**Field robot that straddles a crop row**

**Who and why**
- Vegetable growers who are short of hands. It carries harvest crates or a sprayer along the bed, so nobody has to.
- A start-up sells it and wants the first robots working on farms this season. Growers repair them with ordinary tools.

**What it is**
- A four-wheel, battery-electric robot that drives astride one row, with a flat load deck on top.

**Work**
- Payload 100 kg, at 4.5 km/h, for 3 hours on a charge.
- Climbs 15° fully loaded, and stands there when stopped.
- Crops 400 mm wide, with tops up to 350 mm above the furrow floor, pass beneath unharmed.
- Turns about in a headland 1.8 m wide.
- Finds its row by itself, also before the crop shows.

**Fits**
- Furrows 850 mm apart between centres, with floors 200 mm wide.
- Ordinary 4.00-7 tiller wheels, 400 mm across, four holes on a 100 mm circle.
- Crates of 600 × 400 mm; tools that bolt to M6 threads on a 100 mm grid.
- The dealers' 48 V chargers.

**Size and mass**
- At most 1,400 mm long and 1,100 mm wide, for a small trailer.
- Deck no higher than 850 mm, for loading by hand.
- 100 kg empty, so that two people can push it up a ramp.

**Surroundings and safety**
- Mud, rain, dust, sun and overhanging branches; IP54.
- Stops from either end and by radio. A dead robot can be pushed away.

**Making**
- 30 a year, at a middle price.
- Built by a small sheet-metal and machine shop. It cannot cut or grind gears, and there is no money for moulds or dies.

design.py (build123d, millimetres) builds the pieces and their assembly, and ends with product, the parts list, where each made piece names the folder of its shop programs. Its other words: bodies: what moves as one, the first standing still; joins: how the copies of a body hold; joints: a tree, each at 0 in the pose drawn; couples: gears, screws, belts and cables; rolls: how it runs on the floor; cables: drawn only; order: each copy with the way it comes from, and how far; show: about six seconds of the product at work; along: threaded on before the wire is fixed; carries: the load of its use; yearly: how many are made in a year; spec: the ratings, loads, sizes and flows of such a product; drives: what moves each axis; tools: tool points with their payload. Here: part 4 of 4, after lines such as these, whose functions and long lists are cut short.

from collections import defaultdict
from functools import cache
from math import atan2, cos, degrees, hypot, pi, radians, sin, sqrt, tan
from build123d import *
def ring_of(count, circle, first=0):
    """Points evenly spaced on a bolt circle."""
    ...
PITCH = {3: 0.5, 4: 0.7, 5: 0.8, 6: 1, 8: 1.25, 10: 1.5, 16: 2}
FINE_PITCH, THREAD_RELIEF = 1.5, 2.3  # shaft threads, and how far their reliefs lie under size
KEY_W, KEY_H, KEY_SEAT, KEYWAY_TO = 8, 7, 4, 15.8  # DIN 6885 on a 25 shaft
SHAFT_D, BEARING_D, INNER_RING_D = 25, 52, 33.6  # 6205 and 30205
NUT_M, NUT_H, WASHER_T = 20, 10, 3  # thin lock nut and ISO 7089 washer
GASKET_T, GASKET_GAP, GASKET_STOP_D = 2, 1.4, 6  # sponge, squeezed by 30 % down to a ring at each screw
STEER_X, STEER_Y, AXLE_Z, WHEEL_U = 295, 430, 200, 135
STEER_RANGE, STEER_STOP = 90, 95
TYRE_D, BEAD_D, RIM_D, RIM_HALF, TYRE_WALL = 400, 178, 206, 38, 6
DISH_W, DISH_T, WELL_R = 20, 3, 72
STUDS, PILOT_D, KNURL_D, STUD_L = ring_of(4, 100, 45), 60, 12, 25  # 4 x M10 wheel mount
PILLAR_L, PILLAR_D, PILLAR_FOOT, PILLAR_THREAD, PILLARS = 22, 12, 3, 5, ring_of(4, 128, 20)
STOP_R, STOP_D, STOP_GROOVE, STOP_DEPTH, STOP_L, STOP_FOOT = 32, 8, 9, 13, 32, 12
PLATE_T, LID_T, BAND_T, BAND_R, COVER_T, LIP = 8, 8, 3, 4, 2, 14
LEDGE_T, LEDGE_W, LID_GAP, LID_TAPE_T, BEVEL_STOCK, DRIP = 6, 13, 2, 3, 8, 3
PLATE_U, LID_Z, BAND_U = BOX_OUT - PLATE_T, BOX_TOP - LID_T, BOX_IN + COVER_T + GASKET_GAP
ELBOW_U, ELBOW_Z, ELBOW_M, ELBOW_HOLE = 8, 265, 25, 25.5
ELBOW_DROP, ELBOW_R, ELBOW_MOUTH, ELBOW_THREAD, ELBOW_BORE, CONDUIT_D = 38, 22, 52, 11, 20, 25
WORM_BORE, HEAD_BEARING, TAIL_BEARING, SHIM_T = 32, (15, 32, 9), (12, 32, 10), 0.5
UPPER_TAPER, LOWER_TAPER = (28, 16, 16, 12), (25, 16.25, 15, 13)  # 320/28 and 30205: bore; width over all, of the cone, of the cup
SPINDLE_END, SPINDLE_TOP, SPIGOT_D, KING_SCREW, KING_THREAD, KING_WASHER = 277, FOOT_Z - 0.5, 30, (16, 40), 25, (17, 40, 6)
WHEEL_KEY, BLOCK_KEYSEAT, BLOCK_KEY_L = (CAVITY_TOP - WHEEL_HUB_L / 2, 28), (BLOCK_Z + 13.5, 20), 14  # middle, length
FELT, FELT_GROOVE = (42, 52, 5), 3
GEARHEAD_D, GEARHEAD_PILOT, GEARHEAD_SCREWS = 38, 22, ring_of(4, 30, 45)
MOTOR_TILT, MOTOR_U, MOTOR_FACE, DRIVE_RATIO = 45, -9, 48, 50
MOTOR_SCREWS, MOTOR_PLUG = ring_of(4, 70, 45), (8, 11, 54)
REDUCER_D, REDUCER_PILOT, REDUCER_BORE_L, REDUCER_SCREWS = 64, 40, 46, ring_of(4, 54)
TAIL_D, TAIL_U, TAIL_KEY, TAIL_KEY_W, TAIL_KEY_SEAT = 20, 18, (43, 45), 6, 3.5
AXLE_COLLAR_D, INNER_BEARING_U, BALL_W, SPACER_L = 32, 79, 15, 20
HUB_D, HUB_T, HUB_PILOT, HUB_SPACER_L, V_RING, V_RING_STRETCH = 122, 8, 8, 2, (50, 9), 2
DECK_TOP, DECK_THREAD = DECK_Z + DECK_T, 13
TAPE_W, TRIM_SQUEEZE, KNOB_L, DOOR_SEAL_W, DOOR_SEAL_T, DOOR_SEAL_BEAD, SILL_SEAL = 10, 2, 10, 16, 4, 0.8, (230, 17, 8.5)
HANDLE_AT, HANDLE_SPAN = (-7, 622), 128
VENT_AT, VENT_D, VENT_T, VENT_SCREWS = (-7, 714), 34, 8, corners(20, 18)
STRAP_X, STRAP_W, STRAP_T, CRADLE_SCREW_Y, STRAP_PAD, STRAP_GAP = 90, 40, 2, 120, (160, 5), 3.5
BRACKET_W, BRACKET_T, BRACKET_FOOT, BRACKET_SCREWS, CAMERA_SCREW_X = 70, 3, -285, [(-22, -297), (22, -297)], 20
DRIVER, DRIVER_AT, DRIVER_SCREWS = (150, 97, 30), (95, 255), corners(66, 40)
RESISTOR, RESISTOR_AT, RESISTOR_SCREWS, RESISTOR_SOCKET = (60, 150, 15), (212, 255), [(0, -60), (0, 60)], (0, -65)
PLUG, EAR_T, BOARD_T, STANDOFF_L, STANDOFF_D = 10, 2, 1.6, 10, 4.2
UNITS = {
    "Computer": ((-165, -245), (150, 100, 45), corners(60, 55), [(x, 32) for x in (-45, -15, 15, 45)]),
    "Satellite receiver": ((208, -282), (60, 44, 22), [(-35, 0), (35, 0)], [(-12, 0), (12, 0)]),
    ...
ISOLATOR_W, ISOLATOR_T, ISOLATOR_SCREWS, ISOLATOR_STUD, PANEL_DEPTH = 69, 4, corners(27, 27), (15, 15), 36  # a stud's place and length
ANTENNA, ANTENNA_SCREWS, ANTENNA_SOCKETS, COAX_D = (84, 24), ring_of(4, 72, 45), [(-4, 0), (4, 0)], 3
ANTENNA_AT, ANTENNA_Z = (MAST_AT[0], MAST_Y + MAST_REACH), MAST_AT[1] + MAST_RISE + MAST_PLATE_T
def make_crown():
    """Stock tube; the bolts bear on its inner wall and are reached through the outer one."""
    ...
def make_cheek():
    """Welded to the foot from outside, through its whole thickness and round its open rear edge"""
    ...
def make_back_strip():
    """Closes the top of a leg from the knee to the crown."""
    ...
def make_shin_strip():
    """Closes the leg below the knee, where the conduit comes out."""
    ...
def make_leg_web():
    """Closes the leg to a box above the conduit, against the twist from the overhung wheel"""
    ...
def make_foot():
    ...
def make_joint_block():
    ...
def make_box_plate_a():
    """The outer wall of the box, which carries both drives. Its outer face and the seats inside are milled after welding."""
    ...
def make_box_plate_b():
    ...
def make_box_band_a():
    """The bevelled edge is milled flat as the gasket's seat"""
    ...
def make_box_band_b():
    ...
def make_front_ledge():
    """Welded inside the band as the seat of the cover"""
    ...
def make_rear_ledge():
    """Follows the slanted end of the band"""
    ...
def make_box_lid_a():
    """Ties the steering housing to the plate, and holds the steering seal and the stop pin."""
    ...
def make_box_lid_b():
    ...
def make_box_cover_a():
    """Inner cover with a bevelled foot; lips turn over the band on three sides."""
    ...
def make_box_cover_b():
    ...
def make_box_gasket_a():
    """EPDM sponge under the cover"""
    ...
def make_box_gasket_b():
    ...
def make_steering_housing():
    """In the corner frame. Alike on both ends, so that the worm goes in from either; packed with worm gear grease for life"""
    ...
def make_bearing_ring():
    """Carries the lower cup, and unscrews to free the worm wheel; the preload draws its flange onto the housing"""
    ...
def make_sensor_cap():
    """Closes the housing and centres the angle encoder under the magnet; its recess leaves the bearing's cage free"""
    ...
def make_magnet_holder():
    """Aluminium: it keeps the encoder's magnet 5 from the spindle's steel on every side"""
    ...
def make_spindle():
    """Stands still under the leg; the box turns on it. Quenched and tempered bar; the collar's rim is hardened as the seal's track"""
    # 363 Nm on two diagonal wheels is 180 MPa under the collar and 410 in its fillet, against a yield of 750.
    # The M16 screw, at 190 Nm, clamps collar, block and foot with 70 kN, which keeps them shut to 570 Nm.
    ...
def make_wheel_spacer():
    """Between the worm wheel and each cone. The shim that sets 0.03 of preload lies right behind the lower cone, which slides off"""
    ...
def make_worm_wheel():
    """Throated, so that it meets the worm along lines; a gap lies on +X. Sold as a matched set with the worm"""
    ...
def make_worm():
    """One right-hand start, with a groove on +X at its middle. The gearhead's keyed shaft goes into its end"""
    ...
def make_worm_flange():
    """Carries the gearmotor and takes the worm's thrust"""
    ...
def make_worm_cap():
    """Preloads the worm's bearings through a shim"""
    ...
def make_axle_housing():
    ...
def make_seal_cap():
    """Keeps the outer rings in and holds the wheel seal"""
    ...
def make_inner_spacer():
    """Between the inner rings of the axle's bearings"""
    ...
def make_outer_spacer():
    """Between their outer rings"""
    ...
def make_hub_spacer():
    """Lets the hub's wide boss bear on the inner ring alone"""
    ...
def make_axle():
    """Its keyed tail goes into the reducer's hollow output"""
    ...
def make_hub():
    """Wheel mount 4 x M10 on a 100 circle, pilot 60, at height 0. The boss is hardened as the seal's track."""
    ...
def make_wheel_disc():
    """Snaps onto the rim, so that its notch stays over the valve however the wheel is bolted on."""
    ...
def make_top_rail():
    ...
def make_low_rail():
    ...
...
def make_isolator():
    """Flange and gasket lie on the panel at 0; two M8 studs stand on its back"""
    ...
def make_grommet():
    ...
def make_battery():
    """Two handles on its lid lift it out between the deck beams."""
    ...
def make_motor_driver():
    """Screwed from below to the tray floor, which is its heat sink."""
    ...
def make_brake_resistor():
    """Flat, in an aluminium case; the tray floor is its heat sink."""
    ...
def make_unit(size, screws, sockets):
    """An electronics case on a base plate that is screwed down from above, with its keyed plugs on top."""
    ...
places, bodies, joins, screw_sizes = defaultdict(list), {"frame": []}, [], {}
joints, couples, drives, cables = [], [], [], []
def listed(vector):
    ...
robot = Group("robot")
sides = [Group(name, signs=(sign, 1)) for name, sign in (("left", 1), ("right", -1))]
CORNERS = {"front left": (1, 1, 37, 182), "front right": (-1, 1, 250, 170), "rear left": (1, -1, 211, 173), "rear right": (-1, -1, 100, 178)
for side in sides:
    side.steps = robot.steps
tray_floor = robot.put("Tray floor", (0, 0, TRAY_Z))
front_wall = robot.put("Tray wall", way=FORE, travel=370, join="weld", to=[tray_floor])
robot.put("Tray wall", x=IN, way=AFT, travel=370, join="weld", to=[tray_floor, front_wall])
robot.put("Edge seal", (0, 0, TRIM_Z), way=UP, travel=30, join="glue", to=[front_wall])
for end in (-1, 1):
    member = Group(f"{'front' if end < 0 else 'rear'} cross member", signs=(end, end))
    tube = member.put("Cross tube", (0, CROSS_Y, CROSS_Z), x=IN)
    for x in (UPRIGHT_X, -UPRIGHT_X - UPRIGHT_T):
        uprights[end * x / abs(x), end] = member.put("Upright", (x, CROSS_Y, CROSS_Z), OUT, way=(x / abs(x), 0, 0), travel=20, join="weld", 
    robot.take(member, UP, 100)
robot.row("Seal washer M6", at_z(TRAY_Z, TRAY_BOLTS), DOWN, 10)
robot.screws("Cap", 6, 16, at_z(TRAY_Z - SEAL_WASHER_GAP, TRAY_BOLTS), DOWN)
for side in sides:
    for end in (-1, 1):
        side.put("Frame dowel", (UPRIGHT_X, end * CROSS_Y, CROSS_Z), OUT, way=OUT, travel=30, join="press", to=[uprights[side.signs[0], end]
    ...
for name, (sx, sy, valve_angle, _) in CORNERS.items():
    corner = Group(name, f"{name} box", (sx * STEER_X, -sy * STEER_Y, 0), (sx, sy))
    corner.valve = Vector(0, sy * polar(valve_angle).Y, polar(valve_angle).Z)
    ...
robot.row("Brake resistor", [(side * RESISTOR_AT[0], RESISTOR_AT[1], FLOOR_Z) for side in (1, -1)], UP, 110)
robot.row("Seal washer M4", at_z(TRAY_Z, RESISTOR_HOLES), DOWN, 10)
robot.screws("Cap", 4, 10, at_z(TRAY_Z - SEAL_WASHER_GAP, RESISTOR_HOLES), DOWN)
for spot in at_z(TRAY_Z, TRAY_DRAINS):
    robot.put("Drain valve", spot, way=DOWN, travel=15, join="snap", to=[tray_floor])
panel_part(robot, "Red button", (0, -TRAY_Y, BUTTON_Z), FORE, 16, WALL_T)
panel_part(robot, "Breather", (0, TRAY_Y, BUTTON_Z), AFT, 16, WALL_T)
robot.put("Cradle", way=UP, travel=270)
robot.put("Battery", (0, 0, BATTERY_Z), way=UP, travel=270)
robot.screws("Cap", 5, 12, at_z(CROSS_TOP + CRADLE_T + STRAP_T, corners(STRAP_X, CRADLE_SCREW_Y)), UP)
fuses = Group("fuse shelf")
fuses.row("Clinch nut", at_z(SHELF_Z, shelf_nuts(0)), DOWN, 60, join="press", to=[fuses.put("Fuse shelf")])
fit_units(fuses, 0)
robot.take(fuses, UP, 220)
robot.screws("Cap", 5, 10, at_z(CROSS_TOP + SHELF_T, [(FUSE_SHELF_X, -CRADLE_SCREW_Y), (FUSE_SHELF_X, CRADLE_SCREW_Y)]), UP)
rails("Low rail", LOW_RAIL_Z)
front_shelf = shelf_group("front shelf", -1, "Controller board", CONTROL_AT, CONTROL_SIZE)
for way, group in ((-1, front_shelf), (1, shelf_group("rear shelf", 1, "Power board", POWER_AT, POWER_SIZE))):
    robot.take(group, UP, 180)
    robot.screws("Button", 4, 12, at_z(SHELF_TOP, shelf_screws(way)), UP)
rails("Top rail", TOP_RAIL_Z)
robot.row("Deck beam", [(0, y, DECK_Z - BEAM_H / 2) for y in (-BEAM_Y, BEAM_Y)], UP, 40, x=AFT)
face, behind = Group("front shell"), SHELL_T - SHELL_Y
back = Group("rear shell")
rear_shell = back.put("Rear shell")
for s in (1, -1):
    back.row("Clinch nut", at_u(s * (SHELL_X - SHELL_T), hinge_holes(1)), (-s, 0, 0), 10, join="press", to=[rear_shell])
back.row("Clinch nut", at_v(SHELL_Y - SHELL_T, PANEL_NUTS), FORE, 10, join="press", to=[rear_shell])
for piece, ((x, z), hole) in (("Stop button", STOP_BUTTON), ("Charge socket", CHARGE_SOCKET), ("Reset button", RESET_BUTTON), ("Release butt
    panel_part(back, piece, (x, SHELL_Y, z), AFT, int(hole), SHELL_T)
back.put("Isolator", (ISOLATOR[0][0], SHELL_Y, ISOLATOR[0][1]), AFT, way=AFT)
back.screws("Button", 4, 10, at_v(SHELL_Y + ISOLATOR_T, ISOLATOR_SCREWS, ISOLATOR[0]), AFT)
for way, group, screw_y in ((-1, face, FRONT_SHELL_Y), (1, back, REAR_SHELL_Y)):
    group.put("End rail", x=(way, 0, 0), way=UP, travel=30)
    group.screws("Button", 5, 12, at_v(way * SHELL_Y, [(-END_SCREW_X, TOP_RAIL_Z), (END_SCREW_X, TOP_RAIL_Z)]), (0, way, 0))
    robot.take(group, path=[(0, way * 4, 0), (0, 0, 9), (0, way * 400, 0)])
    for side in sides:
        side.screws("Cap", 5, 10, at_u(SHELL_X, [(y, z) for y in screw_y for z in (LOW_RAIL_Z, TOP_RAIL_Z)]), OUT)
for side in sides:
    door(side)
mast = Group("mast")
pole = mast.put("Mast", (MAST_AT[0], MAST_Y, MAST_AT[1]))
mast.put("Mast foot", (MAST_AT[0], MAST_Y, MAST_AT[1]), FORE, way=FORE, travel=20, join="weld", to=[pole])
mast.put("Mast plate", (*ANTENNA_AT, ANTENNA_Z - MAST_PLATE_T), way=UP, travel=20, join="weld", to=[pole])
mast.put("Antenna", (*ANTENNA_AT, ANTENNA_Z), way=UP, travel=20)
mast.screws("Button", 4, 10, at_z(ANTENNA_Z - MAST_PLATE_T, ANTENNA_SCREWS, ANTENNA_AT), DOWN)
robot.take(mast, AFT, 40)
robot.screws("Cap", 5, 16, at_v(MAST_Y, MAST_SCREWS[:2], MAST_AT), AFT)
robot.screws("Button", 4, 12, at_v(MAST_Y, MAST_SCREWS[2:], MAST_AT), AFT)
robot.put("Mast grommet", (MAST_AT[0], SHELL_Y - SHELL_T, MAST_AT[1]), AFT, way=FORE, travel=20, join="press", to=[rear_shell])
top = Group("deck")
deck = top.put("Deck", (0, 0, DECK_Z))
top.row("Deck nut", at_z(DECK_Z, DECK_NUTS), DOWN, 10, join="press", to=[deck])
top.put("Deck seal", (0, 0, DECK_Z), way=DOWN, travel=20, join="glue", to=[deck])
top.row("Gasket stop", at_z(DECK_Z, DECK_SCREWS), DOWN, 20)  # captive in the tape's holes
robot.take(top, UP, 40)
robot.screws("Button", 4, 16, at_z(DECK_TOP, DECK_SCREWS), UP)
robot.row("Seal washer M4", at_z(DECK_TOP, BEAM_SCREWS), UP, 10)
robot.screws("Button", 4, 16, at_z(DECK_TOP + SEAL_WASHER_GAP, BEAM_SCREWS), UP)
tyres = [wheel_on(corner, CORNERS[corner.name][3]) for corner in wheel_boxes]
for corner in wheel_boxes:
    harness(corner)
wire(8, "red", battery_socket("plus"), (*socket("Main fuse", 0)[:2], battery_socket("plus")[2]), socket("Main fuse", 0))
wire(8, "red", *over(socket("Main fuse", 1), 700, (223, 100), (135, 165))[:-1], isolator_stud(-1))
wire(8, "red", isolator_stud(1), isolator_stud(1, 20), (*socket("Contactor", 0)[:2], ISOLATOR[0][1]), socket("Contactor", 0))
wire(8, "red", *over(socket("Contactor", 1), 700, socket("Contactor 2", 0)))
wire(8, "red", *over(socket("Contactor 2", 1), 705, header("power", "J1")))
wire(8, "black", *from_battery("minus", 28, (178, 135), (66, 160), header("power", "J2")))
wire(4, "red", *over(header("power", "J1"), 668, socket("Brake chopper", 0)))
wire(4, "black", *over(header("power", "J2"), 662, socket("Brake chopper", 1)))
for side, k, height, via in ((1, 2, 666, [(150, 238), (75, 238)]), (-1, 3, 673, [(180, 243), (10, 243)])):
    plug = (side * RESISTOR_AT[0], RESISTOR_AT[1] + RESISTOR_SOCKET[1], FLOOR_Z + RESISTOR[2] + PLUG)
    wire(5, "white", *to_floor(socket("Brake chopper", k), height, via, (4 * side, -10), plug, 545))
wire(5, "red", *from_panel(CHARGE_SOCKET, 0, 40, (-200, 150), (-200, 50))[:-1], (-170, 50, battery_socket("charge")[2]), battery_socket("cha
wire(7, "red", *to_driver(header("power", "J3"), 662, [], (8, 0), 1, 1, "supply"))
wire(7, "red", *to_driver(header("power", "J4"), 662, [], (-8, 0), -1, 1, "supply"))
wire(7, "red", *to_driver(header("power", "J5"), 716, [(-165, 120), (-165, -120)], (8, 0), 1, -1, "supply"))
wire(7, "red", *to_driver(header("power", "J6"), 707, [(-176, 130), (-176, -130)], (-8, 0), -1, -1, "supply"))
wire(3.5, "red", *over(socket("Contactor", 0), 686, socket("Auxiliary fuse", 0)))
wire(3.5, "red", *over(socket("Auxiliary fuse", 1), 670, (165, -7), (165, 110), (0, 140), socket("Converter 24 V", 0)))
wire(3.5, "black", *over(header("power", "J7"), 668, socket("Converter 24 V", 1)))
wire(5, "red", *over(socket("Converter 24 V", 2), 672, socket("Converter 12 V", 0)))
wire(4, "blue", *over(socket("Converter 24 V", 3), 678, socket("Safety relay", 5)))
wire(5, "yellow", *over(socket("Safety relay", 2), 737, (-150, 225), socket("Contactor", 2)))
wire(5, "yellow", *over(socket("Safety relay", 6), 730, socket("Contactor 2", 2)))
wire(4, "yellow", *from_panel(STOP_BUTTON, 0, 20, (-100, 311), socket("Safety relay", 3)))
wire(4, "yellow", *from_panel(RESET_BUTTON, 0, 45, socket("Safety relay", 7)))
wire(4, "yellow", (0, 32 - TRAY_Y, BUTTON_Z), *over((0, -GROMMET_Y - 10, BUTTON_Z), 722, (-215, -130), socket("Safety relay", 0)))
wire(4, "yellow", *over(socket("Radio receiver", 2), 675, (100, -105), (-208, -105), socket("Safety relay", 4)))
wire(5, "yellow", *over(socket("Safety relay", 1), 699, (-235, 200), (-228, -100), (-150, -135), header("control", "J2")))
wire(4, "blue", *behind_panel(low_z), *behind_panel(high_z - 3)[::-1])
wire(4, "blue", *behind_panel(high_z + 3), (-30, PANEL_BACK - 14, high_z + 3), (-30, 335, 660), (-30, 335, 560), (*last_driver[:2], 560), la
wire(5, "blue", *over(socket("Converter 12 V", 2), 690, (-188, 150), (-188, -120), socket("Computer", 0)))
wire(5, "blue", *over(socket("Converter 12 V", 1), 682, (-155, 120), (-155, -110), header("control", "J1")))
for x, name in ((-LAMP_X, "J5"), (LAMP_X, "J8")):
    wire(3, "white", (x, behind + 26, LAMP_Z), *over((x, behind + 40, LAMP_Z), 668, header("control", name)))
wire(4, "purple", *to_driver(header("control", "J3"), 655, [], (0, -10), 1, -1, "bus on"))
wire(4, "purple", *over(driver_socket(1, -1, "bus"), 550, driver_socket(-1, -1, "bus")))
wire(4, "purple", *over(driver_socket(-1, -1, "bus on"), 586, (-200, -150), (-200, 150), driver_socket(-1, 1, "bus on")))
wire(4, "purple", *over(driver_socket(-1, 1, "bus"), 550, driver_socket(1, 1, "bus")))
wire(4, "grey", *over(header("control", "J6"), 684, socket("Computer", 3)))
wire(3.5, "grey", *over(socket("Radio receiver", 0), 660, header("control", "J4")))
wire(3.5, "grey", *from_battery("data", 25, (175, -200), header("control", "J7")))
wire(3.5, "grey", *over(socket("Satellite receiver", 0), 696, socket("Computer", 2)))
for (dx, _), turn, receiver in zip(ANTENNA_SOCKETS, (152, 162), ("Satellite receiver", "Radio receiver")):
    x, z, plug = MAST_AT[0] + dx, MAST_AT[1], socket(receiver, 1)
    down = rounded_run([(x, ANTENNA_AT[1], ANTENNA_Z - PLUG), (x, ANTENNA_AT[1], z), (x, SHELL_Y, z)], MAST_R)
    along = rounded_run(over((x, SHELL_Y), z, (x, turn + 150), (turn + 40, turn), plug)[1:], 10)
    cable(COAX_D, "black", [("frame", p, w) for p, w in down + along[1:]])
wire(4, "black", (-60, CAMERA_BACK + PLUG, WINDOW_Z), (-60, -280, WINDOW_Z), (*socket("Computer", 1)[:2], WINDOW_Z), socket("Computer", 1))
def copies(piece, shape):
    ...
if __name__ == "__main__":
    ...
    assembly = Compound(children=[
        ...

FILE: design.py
        *copies("Crown", make_crown()),  # Crown
        *copies("Cheek", make_cheek()),  # Cheek
        *copies("Back strip", make_back_strip()),  # Back strip
        *copies("Leg web", make_leg_web()),  # Leg web
        *copies("Shin strip", make_shin_strip()),  # Shin strip
        *copies("Foot", make_foot()),  # Foot
        *copies("Joint block", make_joint_block()),  # Joint block
        *copies("Felt ring", make_ring(*FELT)),  # Felt ring
        *copies("Cap screw M6x25", make_screw("Cap", 6, 25)),  # Cap screw M6x25
        *copies("Cap screw M8x30", make_screw("Cap", 8, 30)),  # Cap screw M8x30
        *copies("Box plate A", make_box_plate_a()),  # Box plate A
        *copies("Box band A", make_box_band_a()),  # Box band A
        *copies("Front ledge", make_front_ledge()),  # Front ledge
        *copies("Rear ledge", make_rear_ledge()),  # Rear ledge
        *copies("Seal washer M25", make_seal_washer(25)),  # Seal washer M25
        *copies("Conduit elbow", make_elbow()),  # Conduit elbow
        *copies("Elbow nut", nut(ELBOW_M, 30, 6)),  # Elbow nut
        *copies("Lead insert", make_lead_insert()),  # Lead insert
        *copies("Steering housing", make_steering_housing()),  # Steering housing
        *copies("Upper bearing cup", make_cup(UPPER_TAPER)),  # Upper bearing cup
        *copies("Upper bearing cone", make_cone(UPPER_TAPER)),  # Upper bearing cone
        *copies("Bearing cup", make_cup(LOWER_TAPER)),  # Bearing cup
        *copies("Bearing cone", make_cone(LOWER_TAPER)),  # Bearing cone
        *copies("Spindle", make_spindle()),  # Spindle
        *copies("Spindle shim", make_ring(SHAFT_D + 0.1, 35, SHIM_T)),  # Spindle shim
        *copies("Spindle washer", make_ring(*KING_WASHER)),  # Spindle washer
        *copies("Spindle screw", make_screw("Cap", *KING_SCREW)),  # Spindle screw
        *copies("Wheel spacer", make_wheel_spacer()),  # Wheel spacer
        *copies("Long key", make_key(KEY_W, KEY_H, WHEEL_KEY[1])),  # Long key
        *copies("Worm wheel", make_worm_wheel()),  # Worm wheel
        *copies("Bearing ring", make_bearing_ring()),  # Bearing ring
        *copies("Countersunk screw M4x16", make_screw("Countersunk", 4, 16)),  # Countersunk screw M4x16
        *copies("Lock nut", make_lock_nut()),  # Lock nut
        *copies("Magnet holder", make_magnet_holder()),  # Magnet holder
        *copies("Magnet", make_magnet()),  # Magnet
        *copies("Sensor cap", make_sensor_cap()),  # Sensor cap
        *copies("Angle sensor", make_angle_sensor()),  # Angle sensor
        *copies("Cap screw M3x14", make_screw("Cap", 3, 14)),  # Cap screw M3x14
        *copies("Steering gearhead", make_gearhead()),  # Steering gearhead
        *copies("Steering motor", make_steering_motor()),  # Steering motor
        *copies("Steering brake", make_steering_brake()),  # Steering brake
        *copies("Steering encoder", make_steering_encoder()),  # Steering encoder
        *copies("Gearhead shaft", make_gearhead_shaft()),  # Gearhead shaft
        *copies("Worm flange", make_worm_flange()),  # Worm flange
        *copies("Countersunk screw M3x12", make_screw("Countersunk", 3, 12)),  # Countersunk screw M3x12
        *copies("Head bearing outer", make_race(HEAD_BEARING, True)),  # Head bearing outer
        *copies("Head bearing inner", make_race(HEAD_BEARING, False)),  # Head bearing inner
        *copies("Worm", make_worm()),  # Worm
        *copies("Cap screw M5x16", make_screw("Cap", 5, 16)),  # Cap screw M5x16
        *copies("Tail bearing outer", make_race(TAIL_BEARING, True)),  # Tail bearing outer
        *copies("Tail bearing inner", make_race(TAIL_BEARING, False)),  # Tail bearing inner
        *copies("Shim", make_ring(25, WORM_BORE, SHIM_T)),  # Shim
        *copies("Worm cap", make_worm_cap()),  # Worm cap
        *copies("Countersunk screw M5x16", make_screw("Countersunk", 5, 16)),  # Countersunk screw M5x16
        *copies("Dowel", make_pin(6, 16)),  # Dowel
        *copies("Countersunk screw M6x20", make_screw("Countersunk", 6, 20)),  # Countersunk screw M6x20
        *copies("Box lid A", make_box_lid_a()),  # Box lid A
        *copies("Lid seal", make_sponge(PLATE_U - BAND_U, LID_T, LID_TAPE_T)),  # Lid seal
        *copies("Button screw M4x16", make_screw("Button", 4, 16)),  # Button screw M4x16
        *copies("Lip seal", make_lip_seal()),  # Lip seal
        *copies("Stop pin", make_pin(STOP_D, STOP_L)),  # Stop pin
        *copies("Block key", make_block_key()),  # Block key
        *copies("Reducer case", make_reducer_case()),  # Reducer case
        *copies("Reducer output", make_reducer_output()),  # Reducer output
        *copies("Reducer input", make_reducer_input()),  # Reducer input
        *copies("Drive motor", make_drive_motor()),  # Drive motor
        *copies("Drive brake", make_drive_brake()),  # Drive brake
        *copies("Drive encoder", make_drive_encoder()),  # Drive encoder
        *copies("Drive rotor", make_drive_rotor()),  # Drive rotor
        *copies("Axle housing", make_axle_housing()),  # Axle housing
        *copies("Axle bearing outer", make_ring(INNER_RING_D + 0.1, BEARING_D, BALL_W)),  # Axle bearing outer
        *copies("Axle bearing inner", make_ring(SHAFT_D, INNER_RING_D, BALL_W)),  # Axle bearing inner
        *copies("Outer spacer", make_outer_spacer()),  # Outer spacer
        *copies("Inner spacer", make_inner_spacer()),  # Inner spacer
        *copies("Hub spacer", make_hub_spacer()),  # Hub spacer
        *copies("Axle", make_axle()),  # Axle
        *copies("Tail key", make_key(TAIL_KEY_W, TAIL_KEY_W, TAIL_KEY[1])),  # Tail key
        *copies("Seal cap", make_seal_cap()),  # Seal cap
        *copies("Cap screw M4x16", make_screw("Cap", 4, 16)),  # Cap screw M4x16
        *copies("Cap screw M6x16", make_screw("Cap", 6, 16)),  # Cap screw M6x16
        *copies("Hub", make_hub()),  # Hub
        *copies("Wheel stud", make_wheel_stud()),  # Wheel stud
        *copies("V-ring", make_v_ring()),  # V-ring
        *copies("Washer M20", make_ring(21, 37, WASHER_T)),  # Washer M20
        *copies("Nut M20", nut(NUT_M, 30, NUT_H)),  # Nut M20
        *copies("Box cover A", make_box_cover_a()),  # Box cover A
        *copies("Box gasket A", make_box_gasket_a()),  # Box gasket A
        *copies("Gasket stop", make_ring(4.2, GASKET_STOP_D, GASKET_GAP)),  # Gasket stop
        *copies("Button screw M4x10", make_screw("Button", 4, 10)),  # Button screw M4x10
        *copies("Motor driver", make_motor_driver()),  # Motor driver
        *copies("Brake resistor", make_brake_resistor()),  # Brake resistor
        *copies("Drain valve", make_drain()),  # Drain valve
        *copies("Seal washer M4", make_seal_washer(4)),  # Seal washer M4
        *copies("Cap screw M4x10", make_screw("Cap", 4, 10)),  # Cap screw M4x10
        *copies("Box plate B", make_box_plate_b()),  # Box plate B
        *copies("Box band B", make_box_band_b()),  # Box band B
        *copies("Box lid B", make_box_lid_b()),  # Box lid B
        *copies("Box cover B", make_box_cover_b()),  # Box cover B
        *copies("Box gasket B", make_box_gasket_b()),  # Box gasket B
        *copies("Seal washer M16", make_seal_washer(16)),  # Seal washer M16
        *copies("Red button", make_panel_part(16, [(10, 0), (10, 4), (11, 4), (11, 12, 2)], 32)),  # Red button
        *copies("Panel nut M16", nut(16, 20, 4)),  # Panel nut M16
        *copies("Breather", make_panel_part(16, [(10, 0), (10, 8, 2)], 14)),  # Breather
        *copies("Cradle", make_cradle()),  # Cradle
        *copies("Battery", make_battery()),  # Battery
        *copies("Strap", make_strap()),  # Strap
        *copies("Strap pad", make_sponge(STRAP_PAD[0], STRAP_W, STRAP_PAD[1])),  # Strap pad
        *copies("Cap screw M5x12", make_screw("Cap", 5, 12)),  # Cap screw M5x12
        *copies("Low rail", make_low_rail()),  # Low rail
        *copies("Cap screw M5x20", make_screw("Cap", 5, 20)),  # Cap screw M5x20
        *copies("Front shelf", make_front_shelf()),  # Front shelf
        *copies("Standoff", make_ring(3, STANDOFF_D, STANDOFF_L)),  # Standoff
        *copies("Clinch nut", make_clinch_nut()),  # Clinch nut
        *copies("Grommet", make_grommet()),  # Grommet
        *copies("Controller board", make_controller_board()),  # Controller board
        *copies("Button screw M3x6", make_screw("Button", 3, 6)),  # Button screw M3x6
        *copies("Computer", make_unit(*UNITS["Computer"][1:])),  # Computer
        *copies("Button screw M4x8", make_screw("Button", 4, 8)),  # Button screw M4x8
        *copies("Satellite receiver", make_unit(*UNITS["Satellite receiver"][1:])),  # Satellite receiver
        *copies("Radio receiver", make_unit(*UNITS["Radio receiver"][1:])),  # Radio receiver
        *copies("Camera bracket", make_camera_bracket()),  # Camera bracket
        *copies("Stereo camera", make_camera()),  # Stereo camera
        *copies("Rear shelf", make_rear_shelf()),  # Rear shelf
        *copies("Power board", make_power_board()),  # Power board
        *copies("Contactor", make_unit(*UNITS["Contactor"][1:])),  # Contactor
        *copies("Brake chopper", make_unit(*UNITS["Brake chopper"][1:])),  # Brake chopper
        *copies("Fuse shelf", make_fuse_shelf()),  # Fuse shelf
        *copies("Main fuse", make_unit(*UNITS["Main fuse"][1:])),  # Main fuse
        *copies("Auxiliary fuse", make_unit(*UNITS["Auxiliary fuse"][1:])),  # Auxiliary fuse
        *copies("Converter 24 V", make_unit(*UNITS["Converter 24 V"][1:])),  # Converter 24 V
        *copies("Converter 12 V", make_unit(*UNITS["Converter 12 V"][1:])),  # Converter 12 V
        *copies("Safety relay", make_unit(*UNITS["Safety relay"][1:])),  # Safety relay
        *copies("Button screw M4x12", make_screw("Button", 4, 12)),  # Button screw M4x12
        *copies("Top rail", make_top_rail()),  # Top rail
        *copies("Deck beam", make_deck_beam()),  # Deck beam
        *copies("Door seal", make_door_seal()),  # Door seal
        *copies("Sill seal", make_sponge(*SILL_SEAL)),  # Sill seal
        *copies("Front shell", make_front_shell()),  # Front shell
        *copies("Bezel", make_bezel()),  # Bezel
        *copies("Pane gasket", make_pane_gasket()),  # Pane gasket
        *copies("Pane", make_pane()),  # Pane
        *copies("Window mask", make_window_mask()),  # Window mask
        *copies("Button screw M3x20", make_screw("Button", 3, 20)),  # Button screw M3x20
        *copies("Nut M3", make_insert_nut(3)),  # Nut M3
        *copies("Lamp", make_lamp()),  # Lamp
        *copies("Button screw M3x16", make_screw("Button", 3, 16)),  # Button screw M3x16
        *copies("Rear shell", make_rear_shell()),  # Rear shell
        *copies("Seal washer M22", make_seal_washer(22)),  # Seal washer M22
        *copies("Isolator", make_isolator()),  # Isolator
        *copies("Panel nut M22", nut(22, 27, 5)),  # Panel nut M22
        *copies("Stop button", make_panel_part(22, [(15, 0), (15, 12), (20, 12), (20, 24, 6)], PANEL_DEPTH)),  # Stop button
        *copies("Seal washer M24", make_seal_washer(24)),  # Seal washer M24
        *copies("Charge socket", make_panel_part(24, [(17, 0), (17, 16, 3)], PANEL_DEPTH)),  # Charge socket
        *copies("Panel nut M24", nut(24, 29, 5)),  # Panel nut M24
        *copies("Reset button", make_panel_part(16, PUSH_HEAD, PANEL_DEPTH)),  # Reset button
        *copies("Release button", make_panel_part(16, PUSH_HEAD, PANEL_DEPTH)),  # Release button
        *copies("Release socket", make_panel_part(16, [(11, 0), (11, 14, 2)], PANEL_DEPTH)),  # Release socket
        *copies("End rail", make_end_rail()),  # End rail
        *copies("Button screw M5x12", make_screw("Button", 5, 12)),  # Button screw M5x12
        *copies("Cap screw M5x10", make_screw("Cap", 5, 10)),  # Cap screw M5x10
        *copies("Sill", make_sill()),  # Sill
        *copies("Door", make_door()),  # Door
        *copies("Handle", make_handle()),  # Handle
        *copies("Button screw M8x12", make_screw("Button", 8, 12)),  # Button screw M8x12
        *copies("Vent", make_vent()),  # Vent
        *copies("Button screw M3x8", make_screw("Button", 3, 8)),  # Button screw M3x8
        *copies("Hinge fixed leaf", make_leaf(1)),  # Hinge fixed leaf
        *copies("Hinge door leaf", make_leaf(-1)),  # Hinge door leaf
        *copies("Knob", make_knob()),  # Knob
        *copies("Deck", make_deck()),  # Deck
        *copies("Deck seal", make_deck_seal()),  # Deck seal
        *copies("Deck nut", make_deck_nut()),  # Deck nut
        *copies("Mast", make_mast()),  # Mast
        *copies("Mast foot", make_mast_foot()),  # Mast foot
        *copies("Mast plate", make_mast_plate()),  # Mast plate
        *copies("Mast grommet", make_mast_grommet()),  # Mast grommet
        *copies("Antenna", make_antenna()),  # Antenna
        *copies("Tyre", make_tyre()),  # Tyre
        *copies("Rim", make_rim()),  # Rim
        *copies("Valve", make_valve()),  # Valve
        *copies("Nut M10", make_insert_nut(10)),  # Nut M10
        *copies("Disc pillar", make_pillar()),  # Disc pillar
        *copies("Wheel disc", make_wheel_disc()),  # Wheel disc
        *copies("Disc stud", make_disc_stud()),  # Disc stud
    ])


def made(material, finish, *names):
    return {name: {"folder": name.lower().replace(" ", "_"), "material": material, "finish": finish} for name in names}


def bought(name, finish, grams=None, material=None, threads=(), **more):
    return {"bought": name, "finish": finish, **{k: v for k, v in {"grams": grams, "material": material, "threads": list(threads)}.items() if v}, **more}


def thread(d, start, end, male=False, pitch=None):
    return {"male": male, "d": d, "pitch": pitch or PITCH[d], "from": listed(start), "to": listed(end)}


def threads_down(points, d, top, bottom):
    return [thread(d, (x, y, top), (x, y, bottom)) for x, y in points]


def panel_fitting(name, finish, grams, m, pitch):
    return bought(name, finish, grams, "PA6", [thread(m, (0, 0, 0), (0, 0, -12), True, pitch)])


def panel_nut(m, pitch, height):
    return bought(f"panel lock nut M{m} x {pitch}", BLACK_PLASTIC, None, "PA6", [thread(m, (0, 0, 0), (0, 0, height), pitch=pitch)])


SHEET, BAR = "aluminium 5052-H32", "aluminium 6061-T6"
BLACK, YELLOW, BLACK_PLASTIC, STAINLESS = "#17191b paint", "#ecd010 paint", "black plastic", "stainless steel"
SCREW_STANDARD = {"Cap": "ISO4762", "Button": "ISO7380", "Countersunk": "ISO10642"}
GEARMOTOR = "brushless servo motor 48 V 150 W 0.16 Nm 9000 rpm, 38 mm, with 30:1 planetary gearhead, 24 V 0.2 Nm spring brake and encoder"
SERVO = "brushless servo motor 48 V 400 W 1.27 Nm 3000 rpm, 60 frame, with 24 V 1.3 Nm spring brake and 1024-line encoder"
REDUCER = "right-angle planetary reducer 50:1, size 64, hollow keyed output 20"
WHEEL = "tiller wheel 4.00-7: lug tyre with tube on a steel rim, 4 holes on 100 and 4 x M5 for a cover"
HINGE = "stainless butt hinge 64 x 60"
TAPER, HEAD, TAIL = "taper roller bearing 30205, 25 x 52 x 16.25", "angular contact ball bearing 7002, 15 x 32 x 9", "angular contact ball bearing 7201, 12 x 32 x 10"
UPPER = "taper roller bearing 320/28, 28 x 52 x 16"
STRAIGHT, TURNED_ON_SPOT = {f"{name} steering": 0 for name in CORNERS}, degrees(atan2(STEER_Y, STEER_X))


def steer(angle_of):
    return {f"{name} steering": round(angle_of(sx, sy), 1) for name, (sx, sy, *_) in CORNERS.items()}


product = {
    "name": "Four-wheel row-straddling field robot",
    "yearly": 30,
    "pieces": {
        **made(SHEET, YELLOW, "Front shell", "Rear shell", "Sill", "Deck", "Wheel disc"),
        **made(BAR, YELLOW, "Door"),
        **made("aluminium 7075-T6", "aluminium", "Joint block"),
        **made("aluminium 5083-H111", BLACK, "Cheek", "Foot"),  # yields at 125 MPa even beside the weld
        **made(SHEET, BLACK, "Tray floor", "Tray wall", "Back strip", "Shin strip", "Leg web", "Box band A", "Box band B", "Box cover A", "Box cover B", "Window mask", "Mast", "Mast plate"),
        **made(BAR, BLACK, "Crown", "Box plate A", "Box plate B", "Box lid A", "Box lid B", "Front ledge", "Rear ledge", "Mast foot"),
        **made(SHEET, "aluminium", "Cradle", "Strap", "Front shelf", "Rear shelf", "Fuse shelf", "Camera bracket"),
        **made(BAR, "aluminium", "Cross tube", "Upright", "Pad", "Top rail", "Low rail", "End rail", "Deck beam", "Steering housing", "Bearing ring", "Sensor cap", "Magnet holder", "Worm flange", "Worm cap", "Axle housing", "Seal cap", "Outer spacer"),
        **made("alloy steel 42CrMo4", "zinc steel", "Spindle"),
        **made("steel C45", "blackened steel", "Inner spacer", "Hub spacer", "Wheel spacer"),
        **made("steel C45", "zinc steel", "Axle", "Hub"),
        **made("ASA", "white plastic", "Bezel"),
        **made("acrylic", "clear", "Pane"),
        **made("foam", "black rubber", "Box gasket A", "Box gasket B", "Pane gasket", "Pad seal"),
        **made("FR4", "green plastic", "Power board", "Controller board"),
        **{piece: bought(f"{SCREW_STANDARD[kind]} M{m}x{length}", STAINLESS) for piece, (kind, m, length) in screw_sizes.items()},
        "Countersunk screw M5x16": bought("ISO10642 M5x16 10.9", "zinc steel"),  # zinc flake coated; at the reducer they are tightened to 8 Nm
        **{f"Nut M{m}": bought(f"ISO10511 M{m}", STAINLESS) for m in (3, 10)},
        "Nut M20": bought("thin all-metal lock nut M20 x 1.5, self-locking", STAINLESS, None, "stainless steel 304", [thread(NUT_M, (0, 0, 0), (0, 0, NUT_H), pitch=FINE_PITCH)]),
        "Washer M20": bought("ISO7089 M20", STAINLESS),
        "Wheel stud": bought("knurled press-in wheel stud M10 x 25, knurl 12, grade 10.9", "zinc steel", 27, "bolt steel 23MnB4", [thread(10, (0, 0, 1 - HUB_T), (0, 0, -STUD_L), True)]),
        "Dowel": {"bought": "ISO2338 6x16"},
        "Stop pin": bought("hardened stainless dowel pin 8 x 32, ISO 8734 C1", STAINLESS, material="stainless steel 420"),
        "Frame dowel": {"bought": "ISO2338 8x30"},
        "Spindle screw": bought("ISO4762 M16x40", "zinc steel"),  # class 8.8
        "Spindle washer": bought("thick washer DIN 7349, 17 x 40 x 6", "zinc steel", material="steel C45"),
        "Magnet": bought("diametrically magnetised encoder magnet 6 x 3, NdFeB N35H", "nickel", 0.6),
        "Worm": bought("case-hardened and ground worm shaft, module 2.5, one start, hollow keyed input 8", "steel", material="case-hardening steel 16MnCr5"),
        "Worm wheel": bought("throated worm wheel, module 2.5, 25 teeth, aluminium bronze CuAl10Ni, keyed bore 28", "bronze", 460),
        "Deck nut": bought("closed-end self-clinching nut M6 with knurled shank", STAINLESS, 7, "stainless steel 304", [thread(6, (0, 0, -2), (0, 0, 7))]),
        "Clinch nut": bought("CLINCH M4", STAINLESS),
        "Standoff": {"bought": "STANDOFF M3x10"},
        "Long key": bought("parallel key DIN 6885 A 8 x 7 x 28", "steel", material="steel C45"),
        "Block key": bought("parallel key DIN 6885 AB 8 x 7 x 14", "steel", material="steel C45"),
        "Tail key": bought("parallel key DIN 6885 A 6 x 6 x 45", "steel", material="steel C45"),
        "Shim": bought("shim ring 25 x 32 x 0.5, chosen from a set in steps of 0.05", "steel", material="spring steel"),
        "Spindle shim": bought("shim ring 25 x 35 x 0.5, chosen from a set in steps of 0.02", "steel", material="spring steel"),
        "Gasket stop": bought("spacer ring 4.2 x 6 x 1.4", STAINLESS, material="stainless steel 304"),
        "Lock nut": bought("bearing lock nut KM5, M25 x 1.5, self-locking", "steel", 28, "steel C45", [thread(SHAFT_D, (0, 0, 0), (0, 0, 7), pitch=FINE_PITCH)]),
        "Disc pillar": bought("snap socket pillar for an 8 stud, M5, 10 N on and 30 N off", BLACK_PLASTIC, 2, "PA6", [thread(5, (0, 0, 0), (0, 0, -PILLAR_THREAD), True)]),
        "Disc stud": bought("snap stud 8 on a bonding base", STAINLESS, 7, "stainless steel 304"),
        "Axle bearing outer": {"bought": "BEARING 6205"},
        "Axle bearing inner": {"bought": "BEARING 6205"},
        **{piece: bought(name, "steel", grams, "bearing steel 100Cr6") for piece, name, grams in (
            ("Upper bearing cup", UPPER, 50), ("Upper bearing cone", UPPER, 90), ("Bearing cup", TAPER, 55), ("Bearing cone", TAPER, 95), ("Head bearing outer", HEAD, 20), ("Head bearing inner", HEAD, 10), ("Tail bearing outer", TAIL, 25), ("Tail bearing inner", TAIL, 11))},
        "Lip seal": bought("double-lip shaft seal 40 x 52 x 7", "black rubber", 9, "rubber NBR"),
        "V-ring": bought("V-ring VA-40", "black rubber", 5, "rubber NBR"),
        "Felt ring": bought("greased felt ring 42 x 52 x 5", "grey felt", 2, "felt"),
        "Steering gearhead": bought(GEARMOTOR, "steel", 220, threads=threads_down(GEARHEAD_SCREWS, 3, 0, -6)),
        "Steering motor": bought(GEARMOTOR, "blackened steel", 290),
        "Steering brake": bought(GEARMOTOR, "zinc steel", 80),
        "Steering encoder": bought(GEARMOTOR, BLACK_PLASTIC, 20),
        "Gearhead shaft": bought(GEARMOTOR, "steel", 15),

        "Angle sensor": bought("absolute magnetic angle encoder 12 bit 5 V", BLACK_PLASTIC, 20),
        "Drive motor": bought(SERVO, "blackened steel", 850),
        "Drive rotor": bought(SERVO, "steel", 300),
        "Drive brake": bought(SERVO, "zinc steel", 330),
        "Drive encoder": bought(SERVO, BLACK_PLASTIC, 50),
        "Reducer case": bought(REDUCER, "aluminium", 1200, threads=[*threads_down(ring_of(4, 2 * REDUCER_SCREWS[0][0], MOTOR_TILT), 5, 0, -10), *(thread(5, REDUCER_INPUT.from_local_coords((x, y, 0)), REDUCER_INPUT.from_local_coords((x, y, 12))) for x, y in MOTOR_SCREWS)]),
        "Reducer output": bought(REDUCER, "steel", 300),
        "Reducer input": bought(REDUCER, "steel", 100),
        "Tyre": bought(WHEEL, "#2a2a2b rubber", 2400, "rubber NR"),
        "Rim": bought(WHEEL, "zinc steel", 1100, "steel DC01", threads_down(PILLARS, 5, DISH_W + DISH_T, DISH_W)),
        "Valve": bought(WHEEL, "black rubber", 10),
        "Conduit elbow": bought("conduit elbow fitting M25 for 25 mm corrugated conduit, IP66", BLACK_PLASTIC, 35, "PA6", [thread(ELBOW_M, (0, 0, 0), (0, 0, ELBOW_THREAD), True, FINE_PITCH)]),
        "Elbow nut": panel_nut(ELBOW_M, FINE_PITCH, 6),
        "Edge seal": bought("EPDM edge seal profile 13 x 10, joined to a ring", "#1c1d1f rubber", 280, "rubber EPDM"),
        "Deck seal": bought("self-adhesive EPDM sponge tape 10 x 2", "black rubber", 8, "foam"),
        "Sill seal": bought("self-adhesive hollow EPDM seal profile 17 x 8.5", "black rubber", 15, "rubber EPDM"),
        "Drain valve": bought("snap-in duckbill drain for a 10 hole", "black rubber", 1, "rubber EPDM"),
        "Lid seal": bought("self-adhesive EPDM sponge tape 8 x 3", "black rubber", 0.5, "foam"),
        "Strap pad": bought("self-adhesive EPDM sponge strip 40 x 5", "black rubber", 5, "foam"),
        "Door seal": bought("EPDM door seal profile with a hollow bead, joined to a frame", "black rubber", 28, "rubber EPDM"),
        "Lead insert": bought("slit four-hole strain relief insert for an M25 fitting", "black rubber", 2, "rubber EPDM"),
        **{f"Seal washer M{m}": bought(f"flat sealing washer M{m}", "black rubber", None, "rubber EPDM") for m in (4, 6, 16, 22, 24, ELBOW_M)},
        "Mast grommet": bought("slit sealing grommet for two 3 mm leads in a 16 hole", "black rubber", 2, "rubber EPDM"),
        "Grommet": bought("cable grommet for a 40 hole", "black rubber", 5, "rubber EPDM"),
        "Hinge fixed leaf": bought(HINGE, STAINLESS, 45, "stainless steel 304"),
        "Hinge door leaf": bought(HINGE, STAINLESS, 35, "stainless steel 304"),
        "Handle": bought("bridge handle 128 centres, M8 brass bushes", BLACK_PLASTIC, 75, "PA6-GF30", threads_down([(-HANDLE_SPAN / 2, 0), (HANDLE_SPAN / 2, 0)], 8, 0, 12)),
        "Knob": bought("knurled thumb screw M5 x 10, head 22", STAINLESS, 22, "stainless steel 304", [thread(5, (0, 0, 0), (0, 0, -KNOB_L), True)]),
        "Vent": bought("flanged membrane vent 34 with gasket and brass bushes, IP66", "grey plastic", 20, "PA6", threads_down(VENT_SCREWS, 3, 0, 0.5 - VENT_T)),
        "Lamp": bought("LED lamp 12 V 3 W with opal lens 48, flange mount with gasket, IP66", "white plastic", 60, "PC"),
        "Stereo camera": bought("stereo depth camera, USB 3, 5 V 2 W", "#4a4f5c paint", 170, threads=threads_down([(-CAMERA_SCREW_X, 0), (CAMERA_SCREW_X, 0)], 4, 0, 8)),
        "Red button": panel_fitting("latching stop button 16 mm, 2 NC, 24 V 1 A, IP65", "#d81e28 plastic", 18, 16, 1),
        "Breather": panel_fitting("breather plug M16, IP66", BLACK_PLASTIC, 5, 16, 1),
        "Stop button": panel_fitting("emergency stop mushroom button 22 mm, 2 NC, 24 V 3 A, IP65", "#d81e28 plastic", 55, 22, 1.5),
        "Isolator": bought("battery isolator switch 48 V 100 A, flange mount with gasket, M8 studs, IP66", BLACK_PLASTIC, 220, "PA6"),
        "Reset button": panel_fitting("push button 16 mm, 1 NO, 24 V 1 A, IP65", "#1e56c8 plastic", 16, 16, 1),
        "Release button": panel_fitting("hold-to-run push button 16 mm, 2 NO, 24 V 3 A, IP65", BLACK_PLASTIC, 16, 16, 1),
        "Release socket": panel_fitting("keyed socket 2-pole 24 V 5 A with cap, IP67", BLACK_PLASTIC, 18, 16, 1),
        "Charge socket": panel_fitting("charge socket 2-pole 60 V 15 A with cap, IP67", BLACK_PLASTIC, 40, 24, 1.5),
        "Antenna": bought("satellite and radio antenna with base gasket, IP67", BLACK_PLASTIC, 140, threads=threads_down(ANTENNA_SCREWS, 4, 0, 8)),
        "Panel nut M16": panel_nut(16, 1, 4),
        "Panel nut M22": panel_nut(22, 1.5, 5),
        "Panel nut M24": panel_nut(24, 1.5, 5),
        "Battery": bought("LiFePO4 battery pack 48 V 30 Ah, 15 cells, with BMS protection, thermistor, fused charge port and two handles, 60 A, 130 A peak", "#27466e plastic", 16000),
        "Motor driver": bought("dual brushless servo driver 48 V, 25 A + 12 A peak, CAN, with two brake outputs and a forced brake release input, IP65", "blackened steel", 520, threads=threads_down(DRIVER_SCREWS, 4, 0, 8)),
        "Computer": bought("fanless navigation computer 12 V 30 W", "dark grey paint", 850),
        "Satellite receiver": bought("RTK satellite receiver with inertial unit, USB 5 V 1 W", "aluminium", 70),
        "Radio receiver": bought("safety radio control receiver with two stop contacts, 12 V 1 W", BLACK_PLASTIC, 70),
        "Contactor": bought("DC contactor 48 V 100 A, 150 A peak, with mirror contact and switched pre-charge, coil 24 V with suppressor", BLACK_PLASTIC, 330),
        "Brake chopper": bought("brake chopper for a 48 V bus, cuts in at 56 V, 25 A", "aluminium", 200),
        "Brake resistor": bought("flat braking resistor 5 ohm 250 W with thermal switch, IP65", "aluminium", 280, threads=threads_down(RESISTOR_SCREWS, 4, 0, 8)),
        "Main fuse": bought("bolt-down fuse 58 V 80 A in holder", BLACK_PLASTIC, 70),
        "Auxiliary fuse": bought("blade fuse 58 V 10 A in holder", BLACK_PLASTIC, 25),
        "Converter 24 V": bought("DC-DC converter 48 V to 24 V 5 A", "aluminium", 220),
        "Converter 12 V": bought("DC-DC converter 48 V to 12 V 8 A", "aluminium", 220),
        "Safety relay": bought("two-channel safety relay 24 V with monitored reset and feedback loop, contacts 6 A", "yellow plastic", 180),
    },
    "bodies": bodies,
    # Screws in metal take medium threadlocker; the machined faces of the wheel boxes, the laps and butts of shell and rails and all screws through a side wall
    # are bedded in non-setting sealant. Neither is a join here
    # Antenna, isolator, lamps and vents are drawn as one with the flange gaskets that they are sold with
    "joins": joins,
    "joints": joints,
    "couples": couples,
    # Wheel: 1.27 Nm x 50 x 0.9, twice that at peak; its brake holds 65 Nm. Steering: 0.16 Nm x 30 x 25 x 0.5, limited to twice that at peak.
    # On the 135 offset, rated pull and scrub ask 53 Nm of the steering, peak pull 100, and a braked wheel 44; the steering's own brake holds 150.
    # The worm wheel's flanks bear 430 MPa rated and 610 at peak, where DIN 3996 allows its bronze 660.
    "drives": drives,
    "rolls": {"along": [0, -1, 0], "wheels": [[f"{name} wheel", tyre] for name, tyre in zip(CORNERS, tyres)]},
    "tools": [{"on": "Deck-1", "at": [0, 0, DECK_TOP], "payload_kg": 100}],
    "carries": [{"on": ["Deck-1"], "newtons": 1000}],
    # Rails
    #   48 V, battery, 54 A rated and 112 A peak: main fuse 80 A, isolator, two contactors in series (16 mm2), power board, 25 A fuse and 2.5 mm2 pair to each driver.
    #     The chopper hangs on the power board's studs. What a full pack refuses (410 W down 15 degrees, 1250 W at most) it burns in the two resistors.
    #   48 V auxiliary, ahead of the contactors, 10 A fuse: both converters. The charge socket goes to the pack's own charge port.
    #   24 V, 5 A: safety relay, and through its contacts both contactor coils, four wheel brakes (0.3 A each) and four steering brakes (0.15 A each).
    #   12 V, 8 A: computer, controller board, and from the board the lamps and the radio receiver. Camera and satellite receiver take 5 V from the computer's USB.
    # Each corner has its own dual driver, and four leads in its conduit, which unplug at the motors
    #   wheel: motor phases, 10 A rated and 21 A peak, 1.5 mm2.  wheel signal: brake, Hall sensors and encoder.
    #   steering: motor phases, 3.5 A rated and 7 A peak, with brake, Hall sensors and encoder.  angle: the absolute encoder.
    # The purple bus cable carries CAN and the switched 24 V for the brakes from the controller board to each driver in turn, and the release pair between drivers.
    # Stop: red button, rear mushroom and radio receiver each have two contacts and a four-core lead to the safety relay, in series on both its channels.
    #   Each channel drops one contactor and the brakes. The relay closes again only on the reset button, and only if both mirror contacts say open.
    # Dead robot: an outside 24 V pack (1.2 A) in the release socket lifts the wheel brakes through the drivers' release inputs while the release button is held.
    #   A tow strap or slings go round the arches.
    # The ties that bind the looms to deck beams and cross tubes are left out
    "cables": cables,
    "order": robot.steps,
    "show": [
        {"light": True, "seconds": 0.3},
        {"move": {"roll": 700}, "seconds": 1.5},
        {"move": steer(lambda sx, sy: -sx * sy * TURNED_ON_SPOT), "seconds": 1.1},
        {"move": steer(lambda sx, sy: -sx * sy * STEER_RANGE), "seconds": 0.8},
        {"move": STRAIGHT, "seconds": 1.6},
        {"move": {"roll": 1100}, "seconds": 0.9},
    ],
    "spec": {"size": [2 * (STEER_X + WHEEL_U + 64), 2 * STEER_Y + TYRE_D, ANTENNA_Z + ANTENNA[1]], "grams": 100000, "volts": 48, "ip": 54, "run_hours": 3, "mates": [["Hub-1", "PCD 100"]]},
}
